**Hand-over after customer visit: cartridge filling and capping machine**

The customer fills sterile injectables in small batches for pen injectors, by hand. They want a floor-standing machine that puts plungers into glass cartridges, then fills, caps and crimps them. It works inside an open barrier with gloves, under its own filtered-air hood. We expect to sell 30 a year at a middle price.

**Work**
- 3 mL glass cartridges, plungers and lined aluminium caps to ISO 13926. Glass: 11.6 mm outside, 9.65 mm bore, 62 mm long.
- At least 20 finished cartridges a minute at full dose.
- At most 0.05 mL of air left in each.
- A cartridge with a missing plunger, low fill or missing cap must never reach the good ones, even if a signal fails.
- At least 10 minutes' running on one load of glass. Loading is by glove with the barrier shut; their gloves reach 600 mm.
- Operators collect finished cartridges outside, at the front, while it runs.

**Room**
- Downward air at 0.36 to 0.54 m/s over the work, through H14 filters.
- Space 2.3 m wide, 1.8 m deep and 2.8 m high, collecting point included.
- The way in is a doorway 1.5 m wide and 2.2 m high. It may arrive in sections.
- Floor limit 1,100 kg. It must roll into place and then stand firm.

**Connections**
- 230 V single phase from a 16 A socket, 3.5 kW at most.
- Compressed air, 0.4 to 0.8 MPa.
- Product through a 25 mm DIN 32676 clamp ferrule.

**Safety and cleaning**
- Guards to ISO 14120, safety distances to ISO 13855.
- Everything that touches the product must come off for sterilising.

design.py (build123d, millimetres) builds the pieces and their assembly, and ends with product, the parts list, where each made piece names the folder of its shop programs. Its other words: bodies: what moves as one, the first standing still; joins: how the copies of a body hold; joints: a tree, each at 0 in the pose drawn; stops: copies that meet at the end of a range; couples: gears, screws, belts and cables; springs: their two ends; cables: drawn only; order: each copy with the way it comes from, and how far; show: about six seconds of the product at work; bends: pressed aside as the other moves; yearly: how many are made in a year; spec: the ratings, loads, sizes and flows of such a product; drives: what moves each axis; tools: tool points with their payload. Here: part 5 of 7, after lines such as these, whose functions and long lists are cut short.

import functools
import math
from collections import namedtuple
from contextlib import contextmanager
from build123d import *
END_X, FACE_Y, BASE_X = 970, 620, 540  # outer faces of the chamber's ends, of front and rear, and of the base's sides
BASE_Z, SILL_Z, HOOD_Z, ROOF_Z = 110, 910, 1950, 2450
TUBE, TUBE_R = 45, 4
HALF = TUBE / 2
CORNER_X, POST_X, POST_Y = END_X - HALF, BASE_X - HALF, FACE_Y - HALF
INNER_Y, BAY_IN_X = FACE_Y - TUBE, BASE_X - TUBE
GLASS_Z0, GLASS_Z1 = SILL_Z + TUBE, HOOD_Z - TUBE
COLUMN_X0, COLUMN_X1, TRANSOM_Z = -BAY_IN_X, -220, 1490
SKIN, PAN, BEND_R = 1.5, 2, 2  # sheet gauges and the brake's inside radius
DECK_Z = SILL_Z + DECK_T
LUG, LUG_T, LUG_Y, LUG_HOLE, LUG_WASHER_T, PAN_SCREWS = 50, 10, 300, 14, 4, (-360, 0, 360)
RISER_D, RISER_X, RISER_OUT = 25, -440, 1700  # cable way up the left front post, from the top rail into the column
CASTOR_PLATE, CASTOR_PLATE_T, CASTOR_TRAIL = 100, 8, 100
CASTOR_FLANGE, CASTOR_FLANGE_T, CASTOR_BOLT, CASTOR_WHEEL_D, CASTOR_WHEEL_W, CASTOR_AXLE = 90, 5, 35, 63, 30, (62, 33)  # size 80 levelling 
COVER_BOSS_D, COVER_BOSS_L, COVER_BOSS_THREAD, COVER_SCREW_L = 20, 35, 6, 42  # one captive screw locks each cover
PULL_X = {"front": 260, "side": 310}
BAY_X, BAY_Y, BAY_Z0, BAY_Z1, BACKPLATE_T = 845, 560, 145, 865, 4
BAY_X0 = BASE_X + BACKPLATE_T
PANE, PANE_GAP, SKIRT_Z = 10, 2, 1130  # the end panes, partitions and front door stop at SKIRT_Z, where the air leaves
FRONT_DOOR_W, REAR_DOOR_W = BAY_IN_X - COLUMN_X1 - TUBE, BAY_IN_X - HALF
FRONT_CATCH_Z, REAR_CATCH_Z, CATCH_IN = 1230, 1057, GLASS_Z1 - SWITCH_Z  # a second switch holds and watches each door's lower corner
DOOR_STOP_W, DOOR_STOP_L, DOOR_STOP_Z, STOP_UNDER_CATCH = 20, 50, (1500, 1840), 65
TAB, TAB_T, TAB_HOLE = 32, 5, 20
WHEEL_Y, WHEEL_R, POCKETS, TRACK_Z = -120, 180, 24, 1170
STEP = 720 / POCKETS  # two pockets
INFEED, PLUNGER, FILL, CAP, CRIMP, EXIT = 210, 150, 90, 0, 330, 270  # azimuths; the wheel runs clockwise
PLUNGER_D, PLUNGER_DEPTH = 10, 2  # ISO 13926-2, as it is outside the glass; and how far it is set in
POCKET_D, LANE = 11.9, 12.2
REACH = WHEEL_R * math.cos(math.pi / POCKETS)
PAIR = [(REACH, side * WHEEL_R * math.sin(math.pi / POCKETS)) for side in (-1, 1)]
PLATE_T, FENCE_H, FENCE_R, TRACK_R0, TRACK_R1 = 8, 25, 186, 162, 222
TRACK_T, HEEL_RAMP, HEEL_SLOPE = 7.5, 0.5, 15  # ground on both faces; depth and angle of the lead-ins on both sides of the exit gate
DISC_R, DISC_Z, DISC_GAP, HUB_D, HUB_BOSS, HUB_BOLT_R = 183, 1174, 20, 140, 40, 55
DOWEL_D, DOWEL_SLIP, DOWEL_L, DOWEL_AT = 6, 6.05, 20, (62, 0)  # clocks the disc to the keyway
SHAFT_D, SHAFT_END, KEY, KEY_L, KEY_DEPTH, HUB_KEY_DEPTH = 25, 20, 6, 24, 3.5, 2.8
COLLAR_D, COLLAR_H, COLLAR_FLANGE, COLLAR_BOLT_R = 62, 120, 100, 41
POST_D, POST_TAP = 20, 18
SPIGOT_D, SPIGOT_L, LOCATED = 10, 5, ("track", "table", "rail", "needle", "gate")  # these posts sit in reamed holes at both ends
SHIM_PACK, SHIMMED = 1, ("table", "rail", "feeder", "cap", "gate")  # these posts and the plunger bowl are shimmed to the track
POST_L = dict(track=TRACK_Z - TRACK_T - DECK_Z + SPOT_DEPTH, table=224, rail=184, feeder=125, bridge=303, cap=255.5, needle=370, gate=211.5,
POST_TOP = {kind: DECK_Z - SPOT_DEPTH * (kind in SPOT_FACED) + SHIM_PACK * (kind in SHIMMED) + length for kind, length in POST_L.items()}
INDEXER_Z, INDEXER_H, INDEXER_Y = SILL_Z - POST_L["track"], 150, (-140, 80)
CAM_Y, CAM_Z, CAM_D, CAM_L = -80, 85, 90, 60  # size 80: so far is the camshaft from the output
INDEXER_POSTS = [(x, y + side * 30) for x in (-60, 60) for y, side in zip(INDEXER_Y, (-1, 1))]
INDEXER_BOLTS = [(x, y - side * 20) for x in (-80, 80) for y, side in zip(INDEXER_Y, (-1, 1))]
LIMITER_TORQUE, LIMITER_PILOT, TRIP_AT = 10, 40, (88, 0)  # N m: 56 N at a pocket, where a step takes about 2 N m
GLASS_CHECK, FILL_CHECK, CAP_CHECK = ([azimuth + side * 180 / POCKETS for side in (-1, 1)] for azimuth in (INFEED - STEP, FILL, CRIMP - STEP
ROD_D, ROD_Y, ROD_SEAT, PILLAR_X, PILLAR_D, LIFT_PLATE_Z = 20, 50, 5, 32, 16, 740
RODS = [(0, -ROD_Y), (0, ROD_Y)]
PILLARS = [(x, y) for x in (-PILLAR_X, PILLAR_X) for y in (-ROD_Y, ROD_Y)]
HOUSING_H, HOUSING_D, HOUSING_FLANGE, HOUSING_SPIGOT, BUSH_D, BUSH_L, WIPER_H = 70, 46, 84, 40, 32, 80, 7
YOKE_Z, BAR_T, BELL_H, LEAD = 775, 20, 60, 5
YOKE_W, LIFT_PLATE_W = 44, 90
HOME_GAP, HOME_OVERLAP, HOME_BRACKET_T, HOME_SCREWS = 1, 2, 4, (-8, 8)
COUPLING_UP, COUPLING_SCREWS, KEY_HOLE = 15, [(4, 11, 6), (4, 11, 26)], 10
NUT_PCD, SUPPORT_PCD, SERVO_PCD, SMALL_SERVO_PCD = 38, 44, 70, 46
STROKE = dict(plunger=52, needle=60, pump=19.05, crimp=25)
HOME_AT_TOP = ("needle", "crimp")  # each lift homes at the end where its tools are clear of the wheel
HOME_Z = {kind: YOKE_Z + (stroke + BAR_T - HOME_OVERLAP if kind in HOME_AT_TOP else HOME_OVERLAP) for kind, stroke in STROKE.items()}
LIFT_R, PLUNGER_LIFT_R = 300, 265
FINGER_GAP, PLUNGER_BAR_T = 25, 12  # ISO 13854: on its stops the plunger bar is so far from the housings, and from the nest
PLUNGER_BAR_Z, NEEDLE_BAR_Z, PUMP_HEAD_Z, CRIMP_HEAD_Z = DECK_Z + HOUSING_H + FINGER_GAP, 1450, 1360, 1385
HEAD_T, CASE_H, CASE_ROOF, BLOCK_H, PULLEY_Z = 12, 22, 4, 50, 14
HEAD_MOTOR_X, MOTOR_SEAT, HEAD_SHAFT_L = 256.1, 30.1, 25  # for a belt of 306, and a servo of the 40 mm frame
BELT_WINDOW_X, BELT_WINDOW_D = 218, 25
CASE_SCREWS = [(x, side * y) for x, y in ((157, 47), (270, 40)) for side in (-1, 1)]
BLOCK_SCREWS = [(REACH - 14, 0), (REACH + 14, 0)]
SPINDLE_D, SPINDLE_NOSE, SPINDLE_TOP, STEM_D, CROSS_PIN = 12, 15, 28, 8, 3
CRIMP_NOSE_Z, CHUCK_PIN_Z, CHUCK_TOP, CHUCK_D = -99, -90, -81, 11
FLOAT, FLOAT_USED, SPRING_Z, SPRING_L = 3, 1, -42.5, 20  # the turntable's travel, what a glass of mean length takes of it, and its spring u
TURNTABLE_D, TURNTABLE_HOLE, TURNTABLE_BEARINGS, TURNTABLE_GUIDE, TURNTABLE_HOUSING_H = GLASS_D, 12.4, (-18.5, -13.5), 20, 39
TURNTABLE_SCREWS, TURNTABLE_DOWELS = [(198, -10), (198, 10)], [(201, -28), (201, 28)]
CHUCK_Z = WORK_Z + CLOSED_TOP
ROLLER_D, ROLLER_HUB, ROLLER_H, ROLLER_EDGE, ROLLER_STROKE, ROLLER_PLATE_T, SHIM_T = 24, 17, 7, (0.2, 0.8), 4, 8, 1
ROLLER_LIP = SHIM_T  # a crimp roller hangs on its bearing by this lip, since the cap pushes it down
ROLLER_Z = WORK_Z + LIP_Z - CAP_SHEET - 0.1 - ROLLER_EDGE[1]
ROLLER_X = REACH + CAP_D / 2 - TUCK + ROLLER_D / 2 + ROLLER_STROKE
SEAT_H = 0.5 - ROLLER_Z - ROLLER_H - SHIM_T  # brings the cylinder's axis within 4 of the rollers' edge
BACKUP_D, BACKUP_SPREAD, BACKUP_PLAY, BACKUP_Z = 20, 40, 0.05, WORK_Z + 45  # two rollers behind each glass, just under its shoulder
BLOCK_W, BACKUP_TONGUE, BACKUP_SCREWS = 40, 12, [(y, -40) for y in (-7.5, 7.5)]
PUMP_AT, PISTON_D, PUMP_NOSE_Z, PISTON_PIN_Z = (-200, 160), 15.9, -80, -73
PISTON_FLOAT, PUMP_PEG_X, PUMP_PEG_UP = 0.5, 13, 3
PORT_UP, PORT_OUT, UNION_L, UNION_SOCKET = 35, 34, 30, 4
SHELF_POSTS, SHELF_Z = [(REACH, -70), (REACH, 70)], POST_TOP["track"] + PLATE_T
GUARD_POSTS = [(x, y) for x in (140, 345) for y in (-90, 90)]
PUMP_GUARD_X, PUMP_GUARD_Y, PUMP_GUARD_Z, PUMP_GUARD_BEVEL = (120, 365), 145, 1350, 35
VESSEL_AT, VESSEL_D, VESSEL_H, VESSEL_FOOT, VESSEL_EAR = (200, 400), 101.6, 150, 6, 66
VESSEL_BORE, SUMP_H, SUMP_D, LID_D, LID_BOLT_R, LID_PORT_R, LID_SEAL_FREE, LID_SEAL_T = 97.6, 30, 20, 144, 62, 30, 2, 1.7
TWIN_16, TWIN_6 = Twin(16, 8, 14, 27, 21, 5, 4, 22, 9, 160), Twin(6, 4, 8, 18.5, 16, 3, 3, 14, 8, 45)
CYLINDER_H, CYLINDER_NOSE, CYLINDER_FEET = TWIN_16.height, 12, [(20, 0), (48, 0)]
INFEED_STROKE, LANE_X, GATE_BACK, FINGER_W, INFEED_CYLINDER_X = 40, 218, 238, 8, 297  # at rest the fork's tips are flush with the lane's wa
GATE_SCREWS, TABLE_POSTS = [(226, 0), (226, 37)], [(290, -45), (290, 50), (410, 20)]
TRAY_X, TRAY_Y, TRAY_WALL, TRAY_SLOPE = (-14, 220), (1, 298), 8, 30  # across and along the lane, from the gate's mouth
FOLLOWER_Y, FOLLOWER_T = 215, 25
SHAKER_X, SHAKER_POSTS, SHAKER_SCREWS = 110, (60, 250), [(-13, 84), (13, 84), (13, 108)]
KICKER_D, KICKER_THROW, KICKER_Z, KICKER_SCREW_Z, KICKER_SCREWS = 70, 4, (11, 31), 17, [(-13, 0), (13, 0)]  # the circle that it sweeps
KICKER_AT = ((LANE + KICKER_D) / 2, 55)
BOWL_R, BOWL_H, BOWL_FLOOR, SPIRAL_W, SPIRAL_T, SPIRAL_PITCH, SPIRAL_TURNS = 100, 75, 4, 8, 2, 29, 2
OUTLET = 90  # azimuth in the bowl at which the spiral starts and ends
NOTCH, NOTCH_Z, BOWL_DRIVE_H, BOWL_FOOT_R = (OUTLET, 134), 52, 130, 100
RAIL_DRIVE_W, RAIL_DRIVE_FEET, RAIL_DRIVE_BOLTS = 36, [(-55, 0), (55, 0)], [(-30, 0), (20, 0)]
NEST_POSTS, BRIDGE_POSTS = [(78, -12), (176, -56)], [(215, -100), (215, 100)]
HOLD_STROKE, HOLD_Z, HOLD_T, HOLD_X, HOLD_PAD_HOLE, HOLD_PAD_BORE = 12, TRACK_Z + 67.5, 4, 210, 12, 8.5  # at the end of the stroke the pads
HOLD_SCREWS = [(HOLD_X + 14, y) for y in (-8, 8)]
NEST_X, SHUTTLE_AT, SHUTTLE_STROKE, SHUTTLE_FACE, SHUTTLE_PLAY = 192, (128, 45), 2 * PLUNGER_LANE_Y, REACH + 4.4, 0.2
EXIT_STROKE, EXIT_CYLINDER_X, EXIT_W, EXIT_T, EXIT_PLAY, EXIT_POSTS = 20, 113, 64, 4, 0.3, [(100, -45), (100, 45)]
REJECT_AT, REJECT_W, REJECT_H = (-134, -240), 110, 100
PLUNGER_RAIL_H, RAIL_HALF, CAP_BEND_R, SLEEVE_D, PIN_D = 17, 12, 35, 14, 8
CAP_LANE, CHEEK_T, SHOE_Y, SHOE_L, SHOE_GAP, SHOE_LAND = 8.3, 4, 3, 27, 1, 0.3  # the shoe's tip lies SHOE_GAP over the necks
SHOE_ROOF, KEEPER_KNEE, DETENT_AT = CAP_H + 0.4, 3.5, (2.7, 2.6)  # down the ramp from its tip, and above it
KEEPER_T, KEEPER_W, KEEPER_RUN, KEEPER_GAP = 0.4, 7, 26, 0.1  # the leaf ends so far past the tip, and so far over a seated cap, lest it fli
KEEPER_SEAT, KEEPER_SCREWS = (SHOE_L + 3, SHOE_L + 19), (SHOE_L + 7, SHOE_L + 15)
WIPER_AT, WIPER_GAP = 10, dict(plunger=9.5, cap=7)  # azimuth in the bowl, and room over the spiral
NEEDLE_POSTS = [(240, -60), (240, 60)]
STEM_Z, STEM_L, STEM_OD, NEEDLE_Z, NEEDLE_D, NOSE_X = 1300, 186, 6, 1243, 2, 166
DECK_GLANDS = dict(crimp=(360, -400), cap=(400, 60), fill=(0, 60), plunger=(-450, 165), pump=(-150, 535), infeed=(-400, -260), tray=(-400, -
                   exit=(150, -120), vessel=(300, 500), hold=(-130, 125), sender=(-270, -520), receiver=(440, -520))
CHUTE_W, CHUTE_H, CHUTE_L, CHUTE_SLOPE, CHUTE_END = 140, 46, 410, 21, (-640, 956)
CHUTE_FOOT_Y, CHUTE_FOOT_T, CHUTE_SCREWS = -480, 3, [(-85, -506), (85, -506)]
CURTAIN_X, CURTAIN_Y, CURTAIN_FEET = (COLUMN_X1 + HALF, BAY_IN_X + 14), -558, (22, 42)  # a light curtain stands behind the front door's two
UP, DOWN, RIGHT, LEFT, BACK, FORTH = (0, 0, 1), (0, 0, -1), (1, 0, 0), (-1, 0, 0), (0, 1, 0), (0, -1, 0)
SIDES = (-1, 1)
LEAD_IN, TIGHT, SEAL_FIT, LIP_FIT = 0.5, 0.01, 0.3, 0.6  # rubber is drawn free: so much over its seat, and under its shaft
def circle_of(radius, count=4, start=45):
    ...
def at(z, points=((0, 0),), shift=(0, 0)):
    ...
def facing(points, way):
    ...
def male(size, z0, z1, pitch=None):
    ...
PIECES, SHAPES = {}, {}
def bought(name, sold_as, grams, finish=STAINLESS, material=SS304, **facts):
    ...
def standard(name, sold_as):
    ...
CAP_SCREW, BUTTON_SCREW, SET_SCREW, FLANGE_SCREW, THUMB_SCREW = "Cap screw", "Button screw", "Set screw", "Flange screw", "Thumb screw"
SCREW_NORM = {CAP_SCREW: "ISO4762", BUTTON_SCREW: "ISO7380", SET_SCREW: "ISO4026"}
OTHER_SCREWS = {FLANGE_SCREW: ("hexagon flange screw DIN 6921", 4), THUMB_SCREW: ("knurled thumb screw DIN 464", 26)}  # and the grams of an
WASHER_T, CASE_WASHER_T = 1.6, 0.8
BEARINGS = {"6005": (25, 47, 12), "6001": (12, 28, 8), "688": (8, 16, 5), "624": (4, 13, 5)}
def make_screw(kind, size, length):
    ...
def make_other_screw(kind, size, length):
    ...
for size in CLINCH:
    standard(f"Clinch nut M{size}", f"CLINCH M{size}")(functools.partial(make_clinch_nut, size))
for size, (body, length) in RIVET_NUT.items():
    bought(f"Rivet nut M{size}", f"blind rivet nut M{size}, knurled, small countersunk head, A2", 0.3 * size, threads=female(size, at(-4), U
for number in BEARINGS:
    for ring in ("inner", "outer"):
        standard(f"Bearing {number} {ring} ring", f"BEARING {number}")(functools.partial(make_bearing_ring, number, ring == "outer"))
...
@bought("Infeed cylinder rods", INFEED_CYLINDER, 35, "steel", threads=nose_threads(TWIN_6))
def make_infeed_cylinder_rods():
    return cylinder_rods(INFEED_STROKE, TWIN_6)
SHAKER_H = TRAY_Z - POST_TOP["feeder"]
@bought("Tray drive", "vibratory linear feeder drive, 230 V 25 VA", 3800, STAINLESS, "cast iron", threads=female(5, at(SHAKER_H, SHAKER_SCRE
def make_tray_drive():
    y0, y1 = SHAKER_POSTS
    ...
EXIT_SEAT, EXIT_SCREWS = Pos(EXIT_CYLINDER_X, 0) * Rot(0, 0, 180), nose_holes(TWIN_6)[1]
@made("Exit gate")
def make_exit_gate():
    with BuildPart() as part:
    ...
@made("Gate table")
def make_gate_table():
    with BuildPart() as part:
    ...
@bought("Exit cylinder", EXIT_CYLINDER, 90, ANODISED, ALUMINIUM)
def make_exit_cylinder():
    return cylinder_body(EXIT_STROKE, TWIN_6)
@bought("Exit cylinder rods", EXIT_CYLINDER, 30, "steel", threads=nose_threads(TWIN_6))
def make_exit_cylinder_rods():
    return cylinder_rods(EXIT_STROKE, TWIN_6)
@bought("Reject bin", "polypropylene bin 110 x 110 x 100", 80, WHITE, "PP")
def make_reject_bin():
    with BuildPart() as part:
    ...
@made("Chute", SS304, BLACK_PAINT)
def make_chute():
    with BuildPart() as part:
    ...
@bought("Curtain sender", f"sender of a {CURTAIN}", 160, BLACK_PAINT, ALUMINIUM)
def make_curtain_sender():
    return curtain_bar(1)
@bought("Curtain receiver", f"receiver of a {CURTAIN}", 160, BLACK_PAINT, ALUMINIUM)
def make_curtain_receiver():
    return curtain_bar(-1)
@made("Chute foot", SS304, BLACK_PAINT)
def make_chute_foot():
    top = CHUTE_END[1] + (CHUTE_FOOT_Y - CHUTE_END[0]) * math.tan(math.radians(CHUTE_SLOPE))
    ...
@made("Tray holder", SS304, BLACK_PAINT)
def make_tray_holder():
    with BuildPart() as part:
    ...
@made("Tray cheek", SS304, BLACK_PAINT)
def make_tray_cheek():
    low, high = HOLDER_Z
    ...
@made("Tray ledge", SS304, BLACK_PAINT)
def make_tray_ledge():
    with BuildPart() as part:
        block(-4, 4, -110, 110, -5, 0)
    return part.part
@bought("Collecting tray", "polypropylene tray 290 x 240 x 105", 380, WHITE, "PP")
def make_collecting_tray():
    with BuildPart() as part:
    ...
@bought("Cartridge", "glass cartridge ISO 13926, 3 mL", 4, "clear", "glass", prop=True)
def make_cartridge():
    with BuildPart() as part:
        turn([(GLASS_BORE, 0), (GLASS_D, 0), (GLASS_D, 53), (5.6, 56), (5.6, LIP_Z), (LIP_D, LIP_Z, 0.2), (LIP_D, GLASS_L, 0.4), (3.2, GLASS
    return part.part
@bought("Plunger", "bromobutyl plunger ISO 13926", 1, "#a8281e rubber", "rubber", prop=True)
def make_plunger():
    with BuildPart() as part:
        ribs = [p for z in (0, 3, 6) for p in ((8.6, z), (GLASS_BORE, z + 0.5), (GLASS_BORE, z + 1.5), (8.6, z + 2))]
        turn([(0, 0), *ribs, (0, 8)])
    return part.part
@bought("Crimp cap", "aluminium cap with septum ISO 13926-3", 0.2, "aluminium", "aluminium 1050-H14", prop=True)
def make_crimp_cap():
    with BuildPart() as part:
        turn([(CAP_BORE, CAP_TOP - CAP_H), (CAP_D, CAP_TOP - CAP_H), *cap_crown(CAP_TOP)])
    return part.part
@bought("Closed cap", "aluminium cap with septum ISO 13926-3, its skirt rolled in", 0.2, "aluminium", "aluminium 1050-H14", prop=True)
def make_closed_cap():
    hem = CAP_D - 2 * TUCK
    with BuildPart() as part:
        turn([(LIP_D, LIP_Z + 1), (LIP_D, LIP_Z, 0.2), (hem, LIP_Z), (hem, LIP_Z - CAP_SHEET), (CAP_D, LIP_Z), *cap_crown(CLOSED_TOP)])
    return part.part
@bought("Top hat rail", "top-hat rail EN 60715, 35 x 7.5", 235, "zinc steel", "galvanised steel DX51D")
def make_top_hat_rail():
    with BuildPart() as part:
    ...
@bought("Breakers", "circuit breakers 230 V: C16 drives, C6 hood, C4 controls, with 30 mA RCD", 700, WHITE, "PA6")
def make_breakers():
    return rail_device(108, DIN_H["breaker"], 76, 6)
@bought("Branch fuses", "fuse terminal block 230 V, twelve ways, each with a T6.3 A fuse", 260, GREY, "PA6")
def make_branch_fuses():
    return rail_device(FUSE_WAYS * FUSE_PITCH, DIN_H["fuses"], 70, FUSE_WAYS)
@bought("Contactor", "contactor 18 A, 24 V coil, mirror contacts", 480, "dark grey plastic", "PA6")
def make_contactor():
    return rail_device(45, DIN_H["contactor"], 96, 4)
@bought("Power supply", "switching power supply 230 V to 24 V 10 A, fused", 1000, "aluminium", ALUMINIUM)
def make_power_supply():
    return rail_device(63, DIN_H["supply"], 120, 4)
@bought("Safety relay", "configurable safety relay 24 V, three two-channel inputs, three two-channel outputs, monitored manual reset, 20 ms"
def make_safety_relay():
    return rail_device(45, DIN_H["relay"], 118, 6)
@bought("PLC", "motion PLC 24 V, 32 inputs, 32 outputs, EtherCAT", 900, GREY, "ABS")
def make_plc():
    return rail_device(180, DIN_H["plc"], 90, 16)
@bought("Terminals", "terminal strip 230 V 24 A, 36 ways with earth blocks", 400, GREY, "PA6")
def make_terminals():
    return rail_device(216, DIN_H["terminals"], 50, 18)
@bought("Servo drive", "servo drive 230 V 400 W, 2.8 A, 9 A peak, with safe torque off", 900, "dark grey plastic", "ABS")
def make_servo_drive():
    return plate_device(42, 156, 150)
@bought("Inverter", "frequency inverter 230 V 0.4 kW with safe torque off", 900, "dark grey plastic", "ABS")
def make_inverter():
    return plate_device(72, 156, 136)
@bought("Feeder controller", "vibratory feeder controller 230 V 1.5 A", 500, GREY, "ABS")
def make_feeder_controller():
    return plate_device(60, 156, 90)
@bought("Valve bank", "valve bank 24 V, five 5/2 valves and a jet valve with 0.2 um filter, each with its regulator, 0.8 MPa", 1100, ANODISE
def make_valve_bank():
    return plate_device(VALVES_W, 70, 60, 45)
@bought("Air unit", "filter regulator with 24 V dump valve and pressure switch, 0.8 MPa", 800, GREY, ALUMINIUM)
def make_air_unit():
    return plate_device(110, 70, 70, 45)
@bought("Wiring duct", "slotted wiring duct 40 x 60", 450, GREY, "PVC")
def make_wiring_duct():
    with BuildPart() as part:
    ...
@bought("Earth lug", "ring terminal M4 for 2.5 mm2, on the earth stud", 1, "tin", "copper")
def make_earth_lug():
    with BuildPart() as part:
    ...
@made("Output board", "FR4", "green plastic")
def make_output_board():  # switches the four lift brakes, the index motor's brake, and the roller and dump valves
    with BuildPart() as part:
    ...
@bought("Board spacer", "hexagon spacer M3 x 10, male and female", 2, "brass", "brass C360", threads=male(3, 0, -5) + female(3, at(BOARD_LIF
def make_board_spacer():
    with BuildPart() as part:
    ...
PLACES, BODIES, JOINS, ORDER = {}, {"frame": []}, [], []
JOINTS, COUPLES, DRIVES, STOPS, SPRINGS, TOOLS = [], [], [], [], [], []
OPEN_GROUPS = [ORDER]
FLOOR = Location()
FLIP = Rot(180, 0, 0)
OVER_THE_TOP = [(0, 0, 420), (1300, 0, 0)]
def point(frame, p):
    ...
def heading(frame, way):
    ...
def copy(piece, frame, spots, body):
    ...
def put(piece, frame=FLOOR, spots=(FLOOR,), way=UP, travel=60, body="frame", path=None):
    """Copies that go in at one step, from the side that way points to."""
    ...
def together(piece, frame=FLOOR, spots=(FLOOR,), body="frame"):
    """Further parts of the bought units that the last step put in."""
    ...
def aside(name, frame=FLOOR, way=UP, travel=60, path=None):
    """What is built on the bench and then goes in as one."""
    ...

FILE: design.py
def screws(size, length, frame, points, way, body="frame", kind=CAP_SCREW, path=None):
    """On moving bodies, feeders and fans, and wherever they set something, screws go in with medium thread-locker."""
    name = f"{kind} M{size}x{length}"
    if name not in PIECES and kind in OTHER_SCREWS:
        sold_as, head = OTHER_SCREWS[kind]
        bought(name, f"{sold_as} M{size} x {length}, A2", head + length / 5, threads=male(size, 0, -length))(functools.partial(make_other_screw, kind, size, length))
    elif name not in PIECES:
        standard(name, f"{SCREW_NORM[kind]} M{size}x{length}")(functools.partial(make_screw, kind, size, length))
    return put(name, frame, facing(points, way), way, length + 4, body, path)


def buttons(size, length, frame, points, way=UP, body="frame"):
    return screws(size, length, frame, points, way, body, BUTTON_SCREW)


def post_screws(length, frame, points, way):
    """Their flanges span the reamed holes that the posts' spigots sit in."""
    return screws(6, length, frame, points, way, kind=FLANGE_SCREW)


def join(how, these, those):
    """Each of these to the one of those in the same place, or to the only one."""
    JOINS.extend([a, b, how] for a, b in zip(these, those * len(these) if len(those) == 1 else those))


def weld(these, *partners):  # TIG, ground flush and brushed
    for those in partners:
        join("weld", these, those)


def joint(name, kind, on, frame, spot, axis, **more):
    JOINTS.append({"name": name, "type": kind, "on": on, "moves": name, "at": point(frame, spot), "axis": heading(frame, axis), **more})


def stops(name, ends, *between):
    STOPS.extend({"joint": name, "at": end, "between": pair} for end, pair in zip(ends, between))


def bearing(number, frame, z, still, turning, way=UP, travel=20):
    outer = put(f"Bearing {number} outer ring", frame, at(z), way, travel, still)
    return outer, together(f"Bearing {number} inner ring", frame, at(z), turning)


def air_slide(name, piece, seat, stroke, rated, speed, on="frame", way=UP, twin=TWIN_16):
    """A twin-rod cylinder: 2 x 16 mm give 40 N at 0.1 MPa and 160 at 0.4; 2 x 6 mm give 17 N at 0.3, 23 at 0.4 and 45 at 0.8."""
    cylinder, rods = put(piece, seat, way=way, body=on), together(f"{piece} rods", seat, body=name)
    joint(name, "slide", on, seat, (15, twin.span, twin.height / 2), LEFT, range=[0, stroke])
    stops(name, (0, stroke), rods + cylinder, rods + cylinder)
    DRIVES.append({"joint": name, "by": cylinder + rods, "rated": rated, "peak": twin.peak, "speed": speed})


def wall(quarter, distance):
    """x along the wall, y up from the floor, z outward; quarter 0 is the front and 1 the right."""
    return Rot(0, 0, 90 * quarter) * Location(Plane((0, -distance, 0), x_dir=RIGHT, z_dir=FORTH))


FRONT, REAR, BACKPLATE, BAY_FRONT = wall(0, FACE_Y), wall(2, FACE_Y), wall(1, BAY_X0), wall(0, BAY_Y)
CORNERS = [(-1, -1), (1, -1), (1, 1), (-1, 1)]
COVERS = [(FRONT, "Front cover", BAY_IN_X, PULL_X["front"]), (REAR, "Front cover", BAY_IN_X, PULL_X["front"]), (wall(3, BASE_X), "Side cover", INNER_Y, PULL_X["side"])]
DOORS = {"front door": (FRONT, 1, FRONT_DOOR_W, FRONT_CATCH_Z), "left rear door": (REAR, 1, REAR_DOOR_W, REAR_CATCH_Z), "right rear door": (REAR, -1, REAR_DOOR_W, REAR_CATCH_Z)}
DOOR_STOPS = {}


def weld_frame():
    """The base and the chamber are one weldment."""
    spots = [Pos(x * POST_X, y * POST_Y) * Rot(0, 0, 90 * k) for k, (x, y) in enumerate(CORNERS)]
    posts = put("Riser post", FLOOR, spots[:1]) + put("Base post", FLOOR, spots[1:])
    rails = {}
    for z, way in ((BASE_Z + HALF, DOWN), (SILL_Z - HALF, UP)):
        long = put("Riser rail" if way == UP else "Base rail", FLOOR, [(0, -POST_Y, z)], way) + put("Base rail", Rot(0, 0, 180), [(0, -POST_Y, z)], way)
        weld(long, [posts[0], posts[2]], [posts[1], posts[3]])
        cross = put("Cross rail", FLOOR, [Pos(-POST_X, 0, z), Pos(POST_X, 0, z) * Rot(0, 0, 180)], way)
        weld(cross, [posts[0], posts[2]], [posts[3], posts[1]])
        rails[way] = long, cross
    feet = [(x * (BASE_X - CASTOR_PLATE / 2), y * (FACE_Y - CASTOR_PLATE / 2)) for x, y in CORNERS]
    weld(put("Castor plate", FLOOR, at(CASTOR_H, feet), DOWN), posts)
    weld(put("Deck lug", FLOOR, at(SILL_Z - LUG_T, LUGS)), [rails[UP][1][k] for k in (0, 0, 1, 1)])
    for (face, *_), rail in zip(COVERS, rails[UP][0] + rails[UP][1]):
        weld(put("Window tab", face, [Pos(TAB_HOLE, SILL_Z - TUBE, -SKIN - COVER_BOSS_L - TAB_T) * Rot(0, 0, 180)]), [rail])

    sill_z, head_z = SILL_Z + HALF, HOOD_Z - HALF
    sills = put("Front sill", FLOOR, [(0, -POST_Y, sill_z)]) + put("Rear sill", FLOOR, [(0, POST_Y, sill_z)])
    weld(sills, rails[UP][0])
    left = put("Left corner post", FLOOR, [Pos(-CORNER_X, -POST_Y), Pos(CORNER_X, POST_Y) * Rot(0, 0, 180)])
    right = put("Right corner post", FLOOR, [Pos(CORNER_X, -POST_Y), Pos(-CORNER_X, POST_Y) * Rot(0, 0, 180)])
    weld(sills, left, right)
    weld(put("Post cap", FLOOR, [(x * CORNER_X, y * POST_Y, SILL_Z) for x, y in CORNERS], DOWN), [left[0], right[0], left[1], right[1]])
    ends = {}
    for z, way in ((sill_z, DOWN), (head_z, UP)):
        ends[way] = put("Cross rail" if way == UP else "End sill", FLOOR, [Pos(-CORNER_X, 0, z), Pos(CORNER_X, 0, z) * Rot(0, 0, 180)], way)
        weld(ends[way], left, right[::-1])
    weld(put("Wing floor", FLOOR, [Rot(0, 0, 180), FLOOR]), ends[DOWN], sills[:1], sills[1:])
    column = put("Riser mullion", FLOOR, [(-POST_X, -POST_Y, 0)]) + put("Mullion", FLOOR, [(COLUMN_X1 + HALF, -POST_Y, 0)])
    front = column + put("Right hinge mullion", FLOOR, [(POST_X, -POST_Y, 0)])
    rear = [put(name, Rot(0, 0, 180), [(x, -POST_Y, 0)])[0] for name, x in (("Right hinge mullion", POST_X), ("Rear mullion", 0), ("Left hinge mullion", -POST_X))]
    heads = put("Front head rail", FLOOR, [(0, -POST_Y, head_z)]) + put("Rear head rail", Rot(0, 0, 180), [(0, -POST_Y, head_z)])
    weld(heads, left, right)
    weld(front, sills[:1], heads[:1])
    weld(rear, sills[1:], heads[1:])
    weld(put("Lamp rail", FLOOR, [Pos(-POST_X, 0, head_z), Pos(POST_X, 0, head_z) * Rot(0, 0, 180)]) + put("Cross rail", FLOOR, [(0, 0, head_z)]), heads[:1], heads[1:])
    weld(column, put("Transom", FLOOR, [(0, -POST_Y, TRANSOM_Z + HALF)], FORTH))
    tabs = [(COLUMN_X0, GLASS_Z0), (COLUMN_X1, GLASS_Z0), (COLUMN_X1, TRANSOM_Z), (COLUMN_X0, TRANSOM_Z)]
    weld(put("Window tab", FRONT, [Pos(x, z, -PANE - TAB_T) * Rot(0, 0, 90 * k) for k, (x, z) in enumerate(tabs)]), [column[k] for k in (0, 1, 1, 0)])
    weld(column, put("Control panel", FRONT, at(-2.5)))
    for (name, (face, hand, width, catch_z)), mullion in zip(DOORS.items(), (front[1], rear[1], rear[1])):
        x = hand * (BAY_IN_X - width + DOOR_STOP_W / 2)
        DOOR_STOPS[name] = put("Door stop", face, [(x, z, -PANE) for z in (catch_z - STOP_UNDER_CATCH, *DOOR_STOP_Z)])
        weld(DOOR_STOPS[name], [mullion])

    backplate = put("Backplate", BACKPLATE, at(-BACKPLATE_T))
    weld(posts[1:3], backplate)
    shell = put("Bay shell", way=RIGHT)
    weld(shell, backplate)
    weld(put("Bay roof", FLOOR, at(BAY_Z1 - SKIN), RIGHT), shell, backplate)

    for piece, rows in TUBE_NUTS.items():
        for k, place in enumerate(PLACES[piece], 1):
            for size, way, spots in rows:
                join("crimp", put(f"Rivet nut M{size}", place, facing(mouths(way, spots), way), way, 15), [f"{piece}-{k}"])
    put("Riser grommet", FLOOR, facing([(RISER_X, -INNER_Y, SILL_Z - HALF)], BACK), BACK, 10)
    put("Riser grommet", FLOOR, facing([(COLUMN_X0, -POST_Y, RISER_OUT)], RIGHT), RIGHT, 10)

    castors = [Pos(x, y) * Rot(0, 0, CASTOR_TRAIL) for x, y in feet]
    put("Castor", FLOOR, castors, DOWN)
    for part in ("dial", "pad", "wheel"):
        together(f"Castor {part}", FLOOR, castors)
    screws(8, 12, FLOOR, [p for foot in feet for p in at(CASTOR_H - CASTOR_FLANGE_T, circle_of(CASTOR_BOLT * math.sqrt(2)), foot)], DOWN)


def fit_deck():
    deck = put("Deck", FLOOR, at(SILL_Z), path=[(0, 0, 50), (-1600, 0, 0)])
    put("Lug washer", FLOOR, at(SILL_Z - LUG_T - LUG_WASHER_T, LUGS), DOWN, 10)
    screws(8, 25, FLOOR, at(SILL_Z - LUG_T - LUG_WASHER_T, LUGS), DOWN)
    seal = copy("Deck seal", FLOOR, at(DECK_Z), "frame")
    ORDER.append({"put": seal, "in_place": "poured"})
    join("glue", [*deck, "Front sill-1", "Rear sill-1", "Wing floor-1", "Wing floor-2"], seal)
    join("press", put("Deck gland", FLOOR, at(DECK_Z, DECK_GLANDS.values())), deck)
    for kind, points in STANDING.items():
        foot = POST_TOP[kind] - POST_L[kind]
        if kind in SHIMMED:
            put("Shim pack", FLOOR, at(foot - SHIM_PACK, points), travel=10)
        spots = [SORTER * Pos(0, 0, foot)] if kind == "sorter" else at(foot, points)
        put("Pump guard post" if kind == "guard" else f"{kind.capitalize()} post", FLOOR, spots)
        screws(6, 35, FLOOR, at(SILL_Z, points), DOWN, kind=FLANGE_SCREW if kind in LOCATED else CAP_SCREW)


def fit_index_drive():
    base = WHEEL * Pos(0, 0, INDEXER_Z)
    cam = base * Location(Plane((0, CAM_Y, CAM_Z), x_dir=BACK, z_dir=RIGHT))
    with aside("index drive", path=[(0, 0, -120), (0, -900, 0)]):
        put("Indexer", base)
        turret, camshaft = together("Indexer turret", base, body="star wheel"), together("Indexer camshaft", cam, body="camshaft")
        motor = put("Gearmotor", cam, at(-100), DOWN, 110)
        hollow_shaft = together("Gearmotor shaft", cam, at(-100), "camshaft")
        screws(6, 20, base, [(-108, y, z) for y, z in GEARMOTOR_BOLTS], LEFT)
        put("Cam sensor", cam, [(40, 0, 100)])
        screws(4, 25, cam, [(40, 0, 118)], UP)
        limiter = put("Torque limiter", base, at(INDEXER_H + 18), body="star wheel")
        screws(6, 20, base, at(INDEXER_H + 28, LIMITER_BOLTS), UP, "star wheel")
        put("Trip switch", base, at(INDEXER_H, [TRIP_AT]))
        screws(4, 12, base, at(INDEXER_H + 4, [TRIP_AT]), UP)
        put("Indexer plate", base, way=DOWN)
        put("Track post", base, at(0, INDEXER_POSTS))
        post_screws(20, base, at(-PLATE_T, INDEXER_POSTS), DOWN)
    post_screws(35, WHEEL, at(DECK_Z, INDEXER_POSTS), UP)
    seal_z = DECK_Z + COLLAR_H - WIPER_H
    with aside("collar", path=OVER_THE_TOP):
        collar = put("Wheel collar", WHEEL, at(DECK_Z))
        outer, inner = bearing("6005", WHEEL, JOURNAL_Z, "frame", "star wheel", travel=25)
        join("press", outer + put("Shaft seal", WHEEL, at(seal_z)), collar)
    screws(6, 20, WHEEL, at(DECK_Z + 10, circle_of(COLLAR_BOLT_R)), UP)
    shaft = put("Wheel shaft", WHEEL, travel=200, body="star wheel")
    join("press", inner, shaft)
    screws(5, 16, base * Pos(0, 0, INDEXER_H + 18), [LIMITER_SCREW], BACK, "star wheel", path=[(0, 150, 0), (0, 0, -400)])
    join("clamp", limiter, shaft)
    screws(8, 20, base, at(-PLATE_T, INDEXER_BOLTS), DOWN)  # last, once the shaft has centred the indexer under its bearing
    joint("star wheel", "hinge", "frame", WHEEL, (0, 0, seal_z - 6), DOWN)
    joint("camshaft", "hinge", "frame", cam, (0, 0, 0), UP)
    # The cam steps the wheel in a quarter of its turn and locks it for the rest; the ratio is the mean
    COUPLES.append({"follows": "camshaft", "drive": "star wheel", "ratio": POCKETS / 2, "between": camshaft + turret, "unit": True})
    DRIVES.append({"joint": "star wheel", "by": motor + hollow_shaft, "rated": 0.8 * LIMITER_TORQUE, "peak": LIMITER_TORQUE, "speed": 80, "brake": True})  # what the limiter passes of the indexer's 48 N m


def fit_lift(kind, rod, **more):
    """Hangs one screw lift under the deck; gives the name of its carriage."""
    frame, carriage, spindle, raised = LIFTS[kind], f"{kind} lift", f"{kind} screw", kind in HOME_AT_TOP
    yoke_z, plate_z = YOKE_Z + raised * STROKE[kind], LIFT_PLATE_Z
    housings = put("Rod housing", frame, at(DECK_Z, RODS))
    wiper_z = DECK_Z + HOUSING_H - WIPER_H
    join("press", put("Ball bushing", frame, at(wiper_z - BUSH_L, RODS), travel=95), housings)
    join("press", put("Wiper", frame, at(wiper_z, RODS)), housings)
    put("Lift pillar", frame, at(plate_z, PILLARS), DOWN)
    screws(6, 45, frame, at(DECK_Z + 10, PILLARS), UP)
    rods = put(rod, frame, at(yoke_z + BAR_T - ROD_SEAT, RODS), travel=250, body=carriage)
    stop = put(f"{kind.capitalize()} stop", frame, at(yoke_z + BAR_T, RODS[:1]), DOWN, 110, carriage)
    with aside(f"{kind} yoke", frame, DOWN, 160):
        screw = put("Ball screw", frame, at(plate_z), body=spindle)
        nut = together("Ball nut", frame, at(yoke_z), carriage)
        yoke = put("Lift yoke", frame, at(yoke_z), travel=110, body=carriage)
        screws(5, 25, frame, at(yoke_z - 10, circle_of(NUT_PCD / 2)), DOWN, carriage)
    join("rests", stop, yoke)
    rod_screws = screws(8, 30, frame, at(yoke_z, RODS), DOWN, carriage)
    with aside(f"{kind} plate", frame, DOWN, 100):
        put("Lift plate", frame, at(plate_z))
        put("Screw support", frame, at(plate_z))
        together("Support rings", frame, at(plate_z), spindle)
        screws(4, 20, frame, at(plate_z + 10, circle_of(SUPPORT_PCD / 2)), UP)
        buffers = put("Buffer", frame, at(plate_z, RODS))
        face = LIFT_PLATE_W / 2 + HOME_BRACKET_T
        put("Home bracket", frame, [(LIFT_PLATE_W / 2, 0, 0)], RIGHT)
        screws(3, 12, frame, [(face, y, plate_z - BAR_T / 2) for y in HOME_SCREWS], RIGHT)
        put("Home switch", frame, facing([(YOKE_W / 2 + HOME_GAP + 45, 0, HOME_Z[kind])], LEFT), RIGHT)
        put("Lock nut M8", frame, facing([(face, 0, HOME_Z[kind])], RIGHT), RIGHT, 35)
    screws(6, 35, frame, at(plate_z - BAR_T, PILLARS), DOWN)
    motor_z = plate_z - BAR_T - BELL_H
    put("Motor bell", frame, at(motor_z), DOWN)
    coupling = put("Coupling", frame, at(motor_z + COUPLING_UP), DOWN, body=spindle)
    motor, rotor = put("Lift servo", frame, at(motor_z), DOWN), together("Lift servo rotor", frame, at(motor_z), spindle)
    screws(5, 80, frame, at(motor_z - 8, circle_of(SERVO_PCD / 2)), DOWN)
    screws(3, 12, frame * Pos(0, 0, motor_z + COUPLING_UP), COUPLING_SCREWS, RIGHT, spindle, path=[(50, 0, 0)])
    join("clamp", screw + rotor, coupling)
    span = [-STROKE[kind], 0] if raised else [0, STROKE[kind]]
    joint(carriage, "slide", "frame", frame, (*RODS[0], DECK_Z + 45), UP, range=span, **more)
    stops(carriage, span, rod_screws[:1] + buffers[:1], stop + housings[:1])
    joint(spindle, "hinge", "frame", frame, (0, 0, plate_z), DOWN)
    COUPLES.append({"follows": spindle, "drive": carriage, "ratio": 360 / LEAD, "between": screw + nut, "unit": True})
    force = 0.9 * 1.27 * 2 * math.pi / LEAD * 1000
    DRIVES.append({"joint": carriage, "by": motor + rotor, "rated": round(force, -1), "peak": round(3 * force, -2), "speed": 3000 * LEAD / 60, "brake": True})
    return carriage


def fit_plunger_station(carriage):
    frame = station(PLUNGER)
    with aside("plunger bar"):
        put("Plunger bar", frame, at(PLUNGER_BAR_Z), body=carriage)
        pins = put("Plunger pin", frame, at(PLUNGER_BAR_Z + PLUNGER_BAR_T, PAIR), body=carriage)
        screws(5, 20, frame, at(PLUNGER_BAR_Z, PAIR), DOWN, carriage)
    screws(8, 25, frame, at(PLUNGER_BAR_Z + PLUNGER_BAR_T, RODS, (PLUNGER_LIFT_R, 0)), UP, carriage)
    TOOLS.append({"on": pins[0], "at": point(frame, (*PAIR[0], PLUNGER_FLOOR_Z)), "payload_kg": 0.002})


def fit_bowl(kind, z):
    put("Bowl drive", BOWL_BASES[kind], at(z))
    screws(6, 16, BOWL_BASES[kind], at(z + 8, BOWL_FEET), UP)
    frame = BOWLS[kind] * Pos(0, 0, z + BOWL_DRIVE_H)
    with aside(f"{kind} bowl"):
        floor, side = put("Bowl floor", frame), put("Bowl wall", frame)
        spiral = put("Bowl spiral", frame, [Pos(0, 0, BOWL_FLOOR - SPIRAL_T / 2) * Rot(0, 0, OUTLET)], travel=80)
        weld(floor + spiral, side)
        weld(spiral, floor)
        weld(put("Bowl wiper", frame * Rot(0, 0, WIPER_AT), at(track_height(WIPER_AT) + WIPER_GAP[kind]), travel=20), side)
    put("Bowl cone", frame, at(BOWL_FLOOR), travel=80)
    screws(10, 40, frame, at(BOWL_FLOOR + 16), UP)


def fit_rail_drive(frame, top):
    put("Rail drive", frame, at(top - RAIL_DRIVE_H))
    screws(6, 20, frame, at(top - RAIL_DRIVE_H + 8, RAIL_DRIVE_FEET), UP)


def fit_plunger_feed():
    frame, slide = station(PLUNGER) * Pos(0, 0, PLUNGER_RAIL_Z), "plunger shuttle"
    seat = frame * SHUTTLE_SEAT * Pos(0, 0, -CYLINDER_H)
    with aside("plunger nest"):
        put("Plunger nest", frame)
        air_slide(slide, "Shuttle cylinder", seat, SHUTTLE_STROKE, 40, 200, way=DOWN)
        screws(5, 30, seat, at(0, CYLINDER_FEET), DOWN)
        put("Plunger shuttle", frame, body=slide)
        top = CYLINDER_H + PLUNGER_FLOOR_Z - PLUNGER_RAIL_Z + SHUTTLE_PLAY + PLATE_T
        screws(4, 25, seat, [(x, y, top) for x, y, z in CYLINDER_TOP_HOLES], UP, slide)
    post_screws(20, station(PLUNGER), at(PLUNGER_FLOOR_Z, NEST_POSTS), UP)
    fit_rail_drive(station(PLUNGER) * RAIL_DRIVES["plunger"], PLUNGER_RAIL_Z)
    put("Plunger rail", frame)
    screws(5, 25, frame, at(PLUNGER_RAIL_H, RAIL_BOLTS["plunger"]), UP)


def fit_exit_gate():
    frame, z, slide = station(EXIT), POST_TOP["gate"] + PLATE_T, "exit gate"
    seat = frame * EXIT_SEAT * Pos(0, 0, z)
    put("Gate table", frame, at(z - PLATE_T))
    post_screws(20, frame, at(z, EXIT_POSTS), UP)
    air_slide(slide, "Exit cylinder", seat, EXIT_STROKE, 17, 100, twin=TWIN_6)
    screws(TWIN_6.foot, 20, seat, at(TWIN_6.height, CYLINDER_FEET), UP)
    put("Exit gate", frame, at(TRACK_Z), body=slide)
    buttons(TWIN_6.tap, 10, seat, [(x, y, top + EXIT_T) for x, y, top in EXIT_SCREWS], UP, slide)


def fit_turntables(track):
    frame, turntables = station(CRIMP) * Pos(0, 0, TRACK_Z), []
    join("press", put("Dowel", frame, at(-DOWEL_L - LEAD_IN, TURNTABLE_DOWELS), DOWN, 25), track)
    with aside("turntables", way=DOWN):
        housing = put("Turntable housing", frame)
        for k, spot in enumerate(PAIR, 1):
            centre, floating, body = frame * Pos(*spot), f"turntable float {k}", f"turntable {k}"
            spring = put("Turntable spring", centre, at(SPRING_Z))
            with aside(body):
                carrier = put("Turntable carrier", centre, body=floating)
                with aside(f"{body} bearings"):  # pressed on by their inner rings, and then in by their outer rings
                    turntables += put("Turntable", centre, body=body)
                    outer, inner = (sum(rings, []) for rings in zip(*[bearing("688", centre, z, floating, body, DOWN) for z in reversed(TURNTABLE_BEARINGS)]))
            join("press", outer, carrier)
            join("press", inner, turntables[-1:])
            joint(floating, "slide", "frame", centre, (0, 0, SPRING_Z + SPRING_L), DOWN, range=[0, FLOAT])
            stops(floating, (0, FLOAT), carrier + track, carrier + housing)
            SPRINGS.append({"copy": spring[0], "from": ["frame", point(centre, (0, 0, SPRING_Z))], "to": [floating, point(centre, (0, 0, SPRING_Z + SPRING_L))]})
            joint(body, "hinge", floating, centre, (0, 0, TURNTABLE_BEARINGS[1]), UP)
    screws(5, 45, frame, at(-TRACK_T - TURNTABLE_HOUSING_H, TURNTABLE_SCREWS), DOWN)
    return turntables


def load_wheel(turntables):
    for turned in range(1, 10):
        frame, travelled = station(INFEED - turned * STEP) * Pos(0, 0, TRACK_Z), turned * STEP
        for k in (2, 1):
            spot, crimping = at(0, [PAIR[k - 1]]), travelled == (INFEED - CRIMP) % 360
            body = f"cartridge {k}" if crimping else "star wheel"
            plunger = put("Plunger", frame * Pos(0, 0, PLUNGER_DEPTH), spot, body=body) if travelled > INFEED - PLUNGER else []
            glass = put("Cartridge", frame, spot, travel=70, body=body)
            join("press", plunger, glass)
            if travelled > INFEED - CAP:
                cap = put("Closed cap", frame, spot, body=body)
                join("crimp", cap, glass)
            elif travelled == INFEED - CAP and k == 1:
                join("rests", put("Crimp cap", frame, spot, body=body), glass)
            if crimping:  # it stands on its turntable, and slides in its pocket as that gives way
                span = [-FLOAT, STROKE["crimp"] - FLOAT_USED]
                joint(body, "slide", "star wheel", frame, (*PAIR[k - 1], DISC_GAP), UP, range=span, after={f"turntable float {k}": FLOAT}, holds_by="load")
                stops(body, span, [*glass, turntables[k - 1]], [*cap, f"Chuck-{k}"])


def fit_hold_down():
    frame, slide, top = station(PLUNGER), "hold down", POST_TOP["bridge"] + PLATE_T
    seat = frame * HOLD_SEAT
    with aside(slide):
        put("Hold down bridge", frame, at(POST_TOP["bridge"]))
        put("Hold down seat", frame, at(top))
        screws(5, 16, frame, at(POST_TOP["bridge"], HOLD_SCREWS), DOWN)
        air_slide(slide, "Hold down cylinder", seat, HOLD_STROKE, 120, 50)
        screws(5, 30, seat, at(CYLINDER_H, CYLINDER_FEET), UP)
        with aside("hold down pads", way=DOWN):
            put("Hold down", frame, at(HOLD_Z), body=slide)
            put("Hold down pad", frame, facing(at(HOLD_Z, PAIR), DOWN), DOWN, 10, slide)
        buttons(4, 12, seat, [(x - HOLD_T, y, z) for x, y, z in CYLINDER_FACE_HOLES], LEFT, slide)
    screws(6, 20, frame, at(top, BRIDGE_POSTS), UP)


def fit_wheel():
    put("Infeed table", station(INFEED), at(POST_TOP["table"]))
    post_screws(20, station(INFEED), at(TRACK_Z - PLATE_T, TABLE_POSTS), UP)
    with aside("track", path=OVER_THE_TOP):
        track = put("Track", WHEEL, at(TRACK_Z))
        join("press", put("Dowel", WHEEL, at(TRACK_Z - TRACK_T, TRACK_DOWELS), travel=25), track)
        join("press", put("Plunger sleeve", station(PLUNGER), at(TRACK_Z, PAIR), DOWN), track)
        turntables = fit_turntables(track)
    put("Outer guide", WHEEL, at(TRACK_Z), path=OVER_THE_TOP)
    put("Washer", WHEEL, at(TRACK_Z + FENCE_H, TRACK_BOLTS), travel=10)
    screws(6, 45, WHEEL, at(TRACK_Z + FENCE_H + WASHER_T, TRACK_BOLTS), UP)
    body = "star wheel"
    put("Key", WHEEL, [(SHAFT_END / 2 - KEY_DEPTH, 0, KEY_Z)], body=body, path=[(15, 0, 0), *OVER_THE_TOP])
    with aside("star", path=OVER_THE_TOP):
        hub = put("Wheel hub", WHEEL, at(DISC_Z), body=body)
        join("press", put("Dowel", WHEEL, at(DISC_Z + 1, [DOWEL_AT]), DOWN, 25, body), hub)
        disc = put("Star disc", WHEEL, at(DISC_Z), DOWN, body=body)
        screws(5, 16, WHEEL, at(DISC_Z, circle_of(HUB_BOLT_R)), DOWN, body)
        join("press", put("Dowel", WHEEL, at(DISC_Z, CARRIER_DOWELS), travel=25, body=body), disc)
    put("Hand nut", WHEEL, at(DISC_Z + HUB_H), body=body)
    segments = put("Star segment", WHEEL, [spin * Pos(0, 0, DISC_Z + HUB_H) * FLIP for spin in SEGMENT_TURNS], body=body, path=OVER_THE_TOP)
    screws(6, 35, WHEEL, at(DISC_Z + HUB_H, CARRIER_BOLTS), UP, body, THUMB_SCREW, OVER_THE_TOP)
    TOOLS.append({"on": segments[1], "at": point(station(FILL), (*PAIR[0], DISC_Z + HUB_H)), "payload_kg": 0.3})
    join("rests", put("Reject bin", FLOOR, at(DECK_Z, [REJECT_AT]), path=[(0, 0, 2), (-18, 0, 0), (0, -200, 0), (0, 0, 400)]), ["Deck-1"])
    load_wheel(turntables)
    for piece, angles in (("Photo sensor", GLASS_CHECK + CAP_CHECK), ("Level sensor", FILL_CHECK), ("Camera", FILL_CHECK)):
        put(piece, WHEEL * Pos(0, 0, TRACK_Z + FENCE_H), on_guide(angles), path=OVER_THE_TOP)
    screws(4, 16, WHEEL, at(TRACK_Z + FENCE_H + 4, SENSOR_SCREWS), UP, path=OVER_THE_TOP)


def fit_cap_rail():
    frame = station(CAP)
    shoe = frame * Location(Plane((WHEEL_R, SHOE_Y, SHOE_Z), x_dir=BACK, z_dir=RIGHT))
    fit_rail_drive(frame * RAIL_DRIVES["cap"], CAP_RAIL_Z)
    with aside("cap rail"):
        rail, ramp = put("Cap rail", frame, at(CAP_RAIL_Z)), put("Cap ramp", shoe, way=LEFT)
        cheeks = put("Cap cheek", shoe, [(0, 0, side * (CAP_LANE + CHEEK_T) / 2) for side in SIDES], LEFT)
        weld(cheeks, rail, ramp)
        weld(ramp + put("Keeper seat", shoe, way=BACK), rail)
        put("Cap keeper", shoe, way=BACK)
        buttons(3, 4, shoe, [(x, RAIL_TOP + CHEEK_T + KEEPER_T, 0) for x in KEEPER_SCREWS], BACK)
        for side in SIDES:
            for piece, z in (("Cap detent", CAP_LANE / 2), ("Lock nut M3", CAP_LANE / 2 + CHEEK_T)):
                put(piece, shoe, facing([(*on_ramp(*DETENT_AT), side * z)], (0, 0, side)), (0, 0, side), 10)
    screws(5, 16, frame, at(CAP_RAIL_Z + PLATE_T, RAIL_BOLTS["cap"]), UP)
    put("Sorter nozzle", SORTER, facing([(POST_D / 2, 0, DECK_Z + SORTER_JET_Z)], RIGHT), RIGHT, 30)
    put("Sorter sensor", SORTER, at(POST_TOP["sorter"]))
    screws(6, 16, SORTER, at(POST_TOP["sorter"] + 4), UP)


def fit_infeed():
    frame, z = station(INFEED), TRACK_Z - PLATE_T
    put("Infeed gate", frame, at(z), RIGHT, 30)
    screws(5, 40, frame, at(TRACK_Z + FENCE_H, GATE_SCREWS), UP)
    seat = frame * Pos(INFEED_CYLINDER_X, 0, z)
    air_slide("infeed", "Infeed cylinder", seat, INFEED_STROKE, 23, 200, twin=TWIN_6)
    screws(TWIN_6.foot, 20, seat, at(TWIN_6.height, CYLINDER_FEET), UP)
    put("Infeed fork", frame, at(z + TWIN_6.height + 0.5), body="infeed")
    screws(TWIN_6.tap, 12, seat, [(x, y, top + PLATE_T) for x, y, top in INFEED_SCREWS], UP, "infeed")

def fit_infeed_tray():
    frame, z, floor = TRAY, TRAY_Z, TRAY_Z + PLATE_T
    put("Tray drive", frame, [(SHAKER_X, 0, z - SHAKER_H)])
    screws(6, 20, frame, at(z - SHAKER_H + 8, SHAKER_FEET), UP)
    seat, body = frame * Pos(*KICKER_AT, z), "kicker"
    with aside("infeed tray", travel=120):
        tray = put("Infeed tray", frame, at(z))
        motor, shaft = put("Kicker motor", seat, way=DOWN), together("Kicker motor shaft", seat, body=body)
        buttons(3, 12, seat, at(PLATE_T, KICKER_SCREWS))
        put("Kicker wheel", seat, body=body)
        screws(5, 20, seat, [(0, 22.5, KICKER_SCREW_Z)], BACK, body, SET_SCREW, [(0, 26, 0), (0, 0, 40)])
    screws(5, 40, frame, at(floor + FENCE_H, SHAKER_SCREWS, (SHAKER_X, 0)), UP)
    joint(body, "hinge", "frame", seat, (0, 0, -5), DOWN)
    DRIVES.append({"joint": body, "by": motor + shaft, "rated": 0.15, "peak": 0.3, "speed": 180})
    join("rests", put("Cartridge", frame, [(0, 8 + LANE * k, floor) for k in range(8)]), tray)
    middle = (TRAY_X[1] - TRAY_WALL - LANE / 2) / 2
    join("rests", put("Tray follower", frame, [(middle, FOLLOWER_Y, floor)]), tray)
    put("Knob", frame, [(middle, FOLLOWER_Y, floor + 40)])


def fit_union(frame, end, way, tube, body="frame"):
    """Its ferrule is welded to the tube under argon; the clamp opens by hand."""
    weld(put("Tube union", frame, facing([end], way), way, UNION_SOCKET + 4, body), tube)


def fit_needles(carriage):
    frame, z = station(FILL), POST_TOP["needle"]
    put("Needle bridge", frame, at(z))
    post_screws(20, frame, at(z + PLATE_T, NEEDLE_POSTS), UP)
    put("Needle guide", frame, at(z, PAIR))
    screws(4, 5, frame, [(REACH - GUIDE_SHANK / 2 - 5, y, z + PLATE_T / 2) for x, y in PAIR], LEFT, kind=SET_SCREW)
    put("Needle bar", frame, at(NEEDLE_BAR_Z), body=carriage)
    screws(8, 30, frame, at(NEEDLE_BAR_Z + BAR_T, RODS, (LIFT_R, 0)), UP, carriage)
    for k, spot in enumerate(PAIR, 1):
        with aside(f"needle {k}", travel=240):
            stem, needle = put("Needle stem", frame, [(*spot, STEM_Z)], body=carriage), put("Needle", frame, [(*spot, NEEDLE_Z)], DOWN, body=carriage)
            weld(needle, stem)  # laser weld under argon
        fit_union(frame, (*spot, STEM_Z + STEM_L), UP, stem, carriage)
    screws(4, 10, frame, [(REACH - STEM_OD / 2 - 10, y, NEEDLE_BAR_Z + BAR_T / 2) for x, y in PAIR], LEFT, carriage, SET_SCREW)
    TOOLS.append({"on": needle[0], "at": point(frame, (*PAIR[1], NEEDLE_Z)), "payload_kg": 0.01})


@contextmanager
def spindle_head(frame, carriage, axis, spindle_piece, tool, span, motor_piece="Head servo"):
    """The belt-driven pair of spindles, built on the bench; tool fits what a spindle carries."""
    bodies, pulleys = (axis, f"{axis} twin"), []
    width = BEARINGS["6001"][2]
    with aside(f"{axis} head", travel=120):
        housing = put("Spindle block", frame, body=carriage)
        for body, spot in zip(bodies, PAIR):
            centre = frame * Pos(*spot)
            with aside(f"{body} spindle", travel=110):  # its bearing is pressed on by the inner ring, and then in by the outer ring
                shaft = put(spindle_piece, centre, body=body)
                lower = bearing("6001", centre, 4 - BLOCK_H, carriage, body, travel=80)
            put("Bearing spacer", centre, at(4 + width - BLOCK_H), body=carriage)
            upper = bearing("6001", centre, -width, carriage, body)  # pressed by both rings, with the spindle's nose on the anvil
            join("press", lower[0] + upper[0], housing)
            join("press", lower[1] + upper[1], shaft)
            joint(body, "hinge", carriage, centre, (0, 0, -width / 2), UP, **(span if body == axis else {}))
            tool(centre, body, shaft)
        put("Head plate", frame, body=carriage)
        screws(5, 60, frame, at(-BLOCK_H, BLOCK_SCREWS), DOWN, carriage)
        yield
        for body, spot in zip(bodies, PAIR):
            pulleys += put("Spindle pulley", frame, [(*spot, PULLEY_Z)], body=body)
            screws(4, 8, frame, [(spot[0] + SPINDLE_D / 2 + 8, spot[1], PULLEY_Z + 7)], RIGHT, body, SET_SCREW)
        belt = copy("Belt", frame, at(PULLEY_Z + 2.5), carriage)
        OPEN_GROUPS[-1].append({"put": belt, "in_place": "wound"})
        case = put("Belt case", frame, at(HEAD_T), body=carriage)
        rotor_body, flange = f"{axis} motor", frame * Pos(HEAD_MOTOR_X, 0, HEAD_T + CASE_H) * FLIP
        with aside(f"{axis} servo", travel=30):
            motor, rotor = put(motor_piece, flange, body=carriage), together(f"{motor_piece} rotor", flange, body=rotor_body)
            pinion = put("Motor pulley", frame, [(HEAD_MOTOR_X, 0, PULLEY_Z)], DOWN, 20, rotor_body)
            screws(4, 4, frame, [(HEAD_MOTOR_X + 8, 0, PULLEY_Z + 7)], RIGHT, rotor_body, SET_SCREW)
        screws(4, 12, frame, at(HEAD_T + CASE_H + 5, HEAD_MOTOR_BOLTS), UP, carriage)
        put("Case washer", frame, at(HEAD_T + CASE_H, CASE_SCREWS), travel=10, body=carriage)
        screws(4, 30, frame, at(HEAD_T + CASE_H + CASE_WASHER_T, CASE_SCREWS), UP, carriage)  # with the case drawn out against the belt
        join("press", put("Belt plug", frame, [(BELT_WINDOW_X, 0, HEAD_T + CASE_H)], travel=10, body=carriage), case)
    screws(8, 25, frame, at(HEAD_T, RODS, (LIFT_R, 0)), UP, carriage)
    joint(rotor_body, "hinge", carriage, frame, (HEAD_MOTOR_X, 0, HEAD_T + CASE_H), UP)
    COUPLES.append({"follows": rotor_body, "drive": axis, "between": pinion + pulleys[:1], "belt": belt[0]})
    COUPLES.append({"follows": bodies[1], "drive": axis, "between": pulleys[::-1], "belt": belt[0]})
    DRIVES.append({"joint": axis, "by": motor + rotor, "rated": 0.6, "peak": 1.8, "speed": 9000, "brake": motor_piece == "Crimp servo"})


def fit_piston(centre, body, shaft):
    put("Pump piston", centre, way=DOWN, travel=25, body=body)
    join("snap", put("Release pin", centre, [Location(Plane((0, 0, PISTON_PIN_Z), x_dir=RIGHT, z_dir=BACK))], BACK, 19, body), shaft)


def fit_chuck(centre, body, shaft):
    chuck = put("Chuck", centre, way=DOWN, travel=25, body=body)
    join("press", put("Cross pin", centre, facing([(0, -7, CHUCK_PIN_Z)], BACK), BACK, 16, body), chuck)


def fit_crimper(carriage):
    frame = station(CRIMP) * Pos(0, 0, CRIMP_HEAD_Z)
    with spindle_head(frame, carriage, "crimp spin", "Crimp spindle", fit_chuck, {}, "Crimp servo"):
        fit_rollers(frame, carriage)
    TOOLS.append({"on": "Chuck-1", "at": point(frame, (*PAIR[0], CHUCK_Z)), "payload_kg": 0.012})


def fit_roller(piece, body, centre, holder, lip=0):
    """A roller with a lip takes its bearing from below, and a second shim inside the lip."""
    width = BEARINGS["624"][2]
    z = ROLLER_H - lip - width
    put("Shim", centre, at(ROLLER_H), DOWN, body=holder)
    if lip:
        put("Shim", centre, at(ROLLER_H - lip), DOWN, body=holder)
    with aside(body, way=DOWN):
        roller = put(piece, centre, body=body)
        outer, inner = bearing("624", centre, z, body, holder, DOWN if lip else UP)
        join("press", outer, roller)
    screws(4, 16, centre, at(z), DOWN, holder)
    joint(body, "hinge", holder, centre, (0, 0, z + width / 2), UP)


def fit_rollers(frame, carriage):
    seat, slide = frame * Pos(ROLLER_CYLINDER_X, 0, -SEAT_H - CYLINDER_H), "roller closing"
    with aside("rollers", frame, RIGHT, 120):
        air_slide(slide, "Roller cylinder", seat, ROLLER_STROKE, 100, 20, carriage)
        put("Cylinder seat", frame, body=carriage)
        screws(5, 35, seat, at(0, CYLINDER_FEET), DOWN, carriage)
        put("Roller plate", frame, at(ROLLER_Z + ROLLER_H + SHIM_T), body=slide)
        screws(4, 16, seat, [(x, y, top + ROLLER_PLATE_T) for x, y, top in CYLINDER_TOP_HOLES], UP, slide)
        for k, (x, y) in enumerate(PAIR, 1):
            fit_roller("Crimp roller", f"roller {k}", frame * Pos(ROLLER_X, y, ROLLER_Z), slide, ROLLER_LIP)
    screws(5, 25, frame, at(HEAD_T, SEAT_SCREWS), UP, carriage)
    with aside("backup rollers", frame, LEFT):
        put("Backup bracket", frame, body=carriage)
        for k, spot in enumerate(BACKUPS, 1):
            fit_roller("Backup roller", f"backup roller {k}", frame * Pos(*spot, BACKUP_Z), carriage)
    screws(4, 20, frame, [(REACH - BLOCK_W / 2 - BACKUP_TONGUE, y, z) for y, z in BACKUP_SCREWS], LEFT, carriage)


def fit_pumps(carriage):
    shelf = put("Pump shelf", PUMPS, at(SHELF_Z - PLATE_T))
    post_screws(20, PUMPS, at(SHELF_Z, SHELF_POSTS), UP)
    join("press", put("Cross pin", PUMPS, at(SHELF_Z + PUMP_PEG_UP - 14, PAIR, (PUMP_PEG_X, 0)), travel=20), shelf)
    cylinders = put("Pump cylinder", PUMPS, at(SHELF_Z, PAIR))
    screws(6, 16, PUMPS, at(SHELF_Z - PLATE_T, PAIR), DOWN, kind=THUMB_SCREW)
    for cylinder, (x, y) in zip(cylinders, PAIR):
        for side in SIDES:
            fit_union(PUMPS, (x + side * PORT_OUT, y, SHELF_Z + PORT_UP), (side, 0, 0), [cylinder])
    with spindle_head(PUMPS * Pos(0, 0, PUMP_HEAD_Z), carriage, "pump valve", "Pump spindle", fit_piston, {"range": [0, 180]}):
        pass
    with aside("pump guard", travel=170):
        guard = put("Pump guard", PUMPS)
        weld(put("Pump guard front", PUMPS, [Location(Plane.YZ.offset(PUMP_GUARD_X[0] - SKIN))], LEFT), guard)
    buttons(6, 12, PUMPS, at(PUMP_GUARD_TOP, GUARD_POSTS))


LID = Pos(*VESSEL_AT, DECK_Z + 2 * VESSEL_FOOT + SUMP_H + VESSEL_H + LID_SEAL_T)
ON_LID = {name: LID * port * Pos(0, 0, VESSEL_FOOT if name == "probe" else NIPPLE_L) for name, port in LID_PORTS.items()}


def fit_vessel():
    frame = Pos(*VESSEL_AT, DECK_Z + VESSEL_FOOT)
    with aside("vessel"):
        floor, sump, shell = put("Vessel floor", frame, at(-VESSEL_FOOT)), put("Vessel sump", frame), put("Vessel shell", frame, at(SUMP_H))
        weld(floor + shell, sump)
        weld(put("Vessel flange", frame, at(SUMP_H + VESSEL_H)), shell)
        for angle in NIPPLE_ANGLES:
            nipple = put("Vessel nipple", frame * Rot(0, 0, angle), facing([(NIPPLE_END - NIPPLE_L, 0, NIPPLE_Z)], RIGHT), RIGHT)
            weld(nipple, sump)
            fit_union(frame * Rot(0, 0, angle), (NIPPLE_END, 0, NIPPLE_Z), RIGHT, nipple)
    screws(6, 16, frame, at(0, VESSEL_EARS), UP, kind=THUMB_SCREW, path=[(0, 0, 60), (1100, 0, 0)])
    put("Vessel gasket", LID, at(-LID_SEAL_T))
    with aside("vessel lid", travel=180):
        lid = put("Vessel lid", LID)
        for name, piece in (("supply", "Supply valve"), ("vent", "Vent filter"), ("left", "Fill valve"), ("right", "Fill valve")):
            nipple = put("Vessel nipple", ON_LID[name], at(-NIPPLE_L))
            weld(lid + put(piece, ON_LID[name]), nipple)
        put("Level probe", ON_LID["probe"], travel=170)
    screws(6, 16, LID, at(VESSEL_FOOT, LID_BOLTS), UP, kind=THUMB_SCREW)


def fit_chute():
    with aside("chute", path=[(0, 0, 35), (0, -500, 0)]):
        chute = put("Chute", Pos(0, *CHUTE_END) * Rot(CHUTE_SLOPE, 0, 0))
        weld(put("Chute foot", way=DOWN), chute)
    screws(6, 12, FLOOR, at(DECK_Z + CHUTE_FOOT_T, CHUTE_SCREWS), UP)
    for piece, x, side in zip(("Curtain sender", "Curtain receiver"), CURTAIN_X, SIDES):
        through_the_door = [(0, 0, 250), (-side * 60, 0, 0), (0, -200, 0)]
        put(piece, FLOOR, [(x, CURTAIN_Y, DECK_Z)], path=through_the_door)
        screws(6, 12, FLOOR, [(x, CURTAIN_Y + y, DECK_Z + 4) for y in CURTAIN_FEET], UP, path=through_the_door)
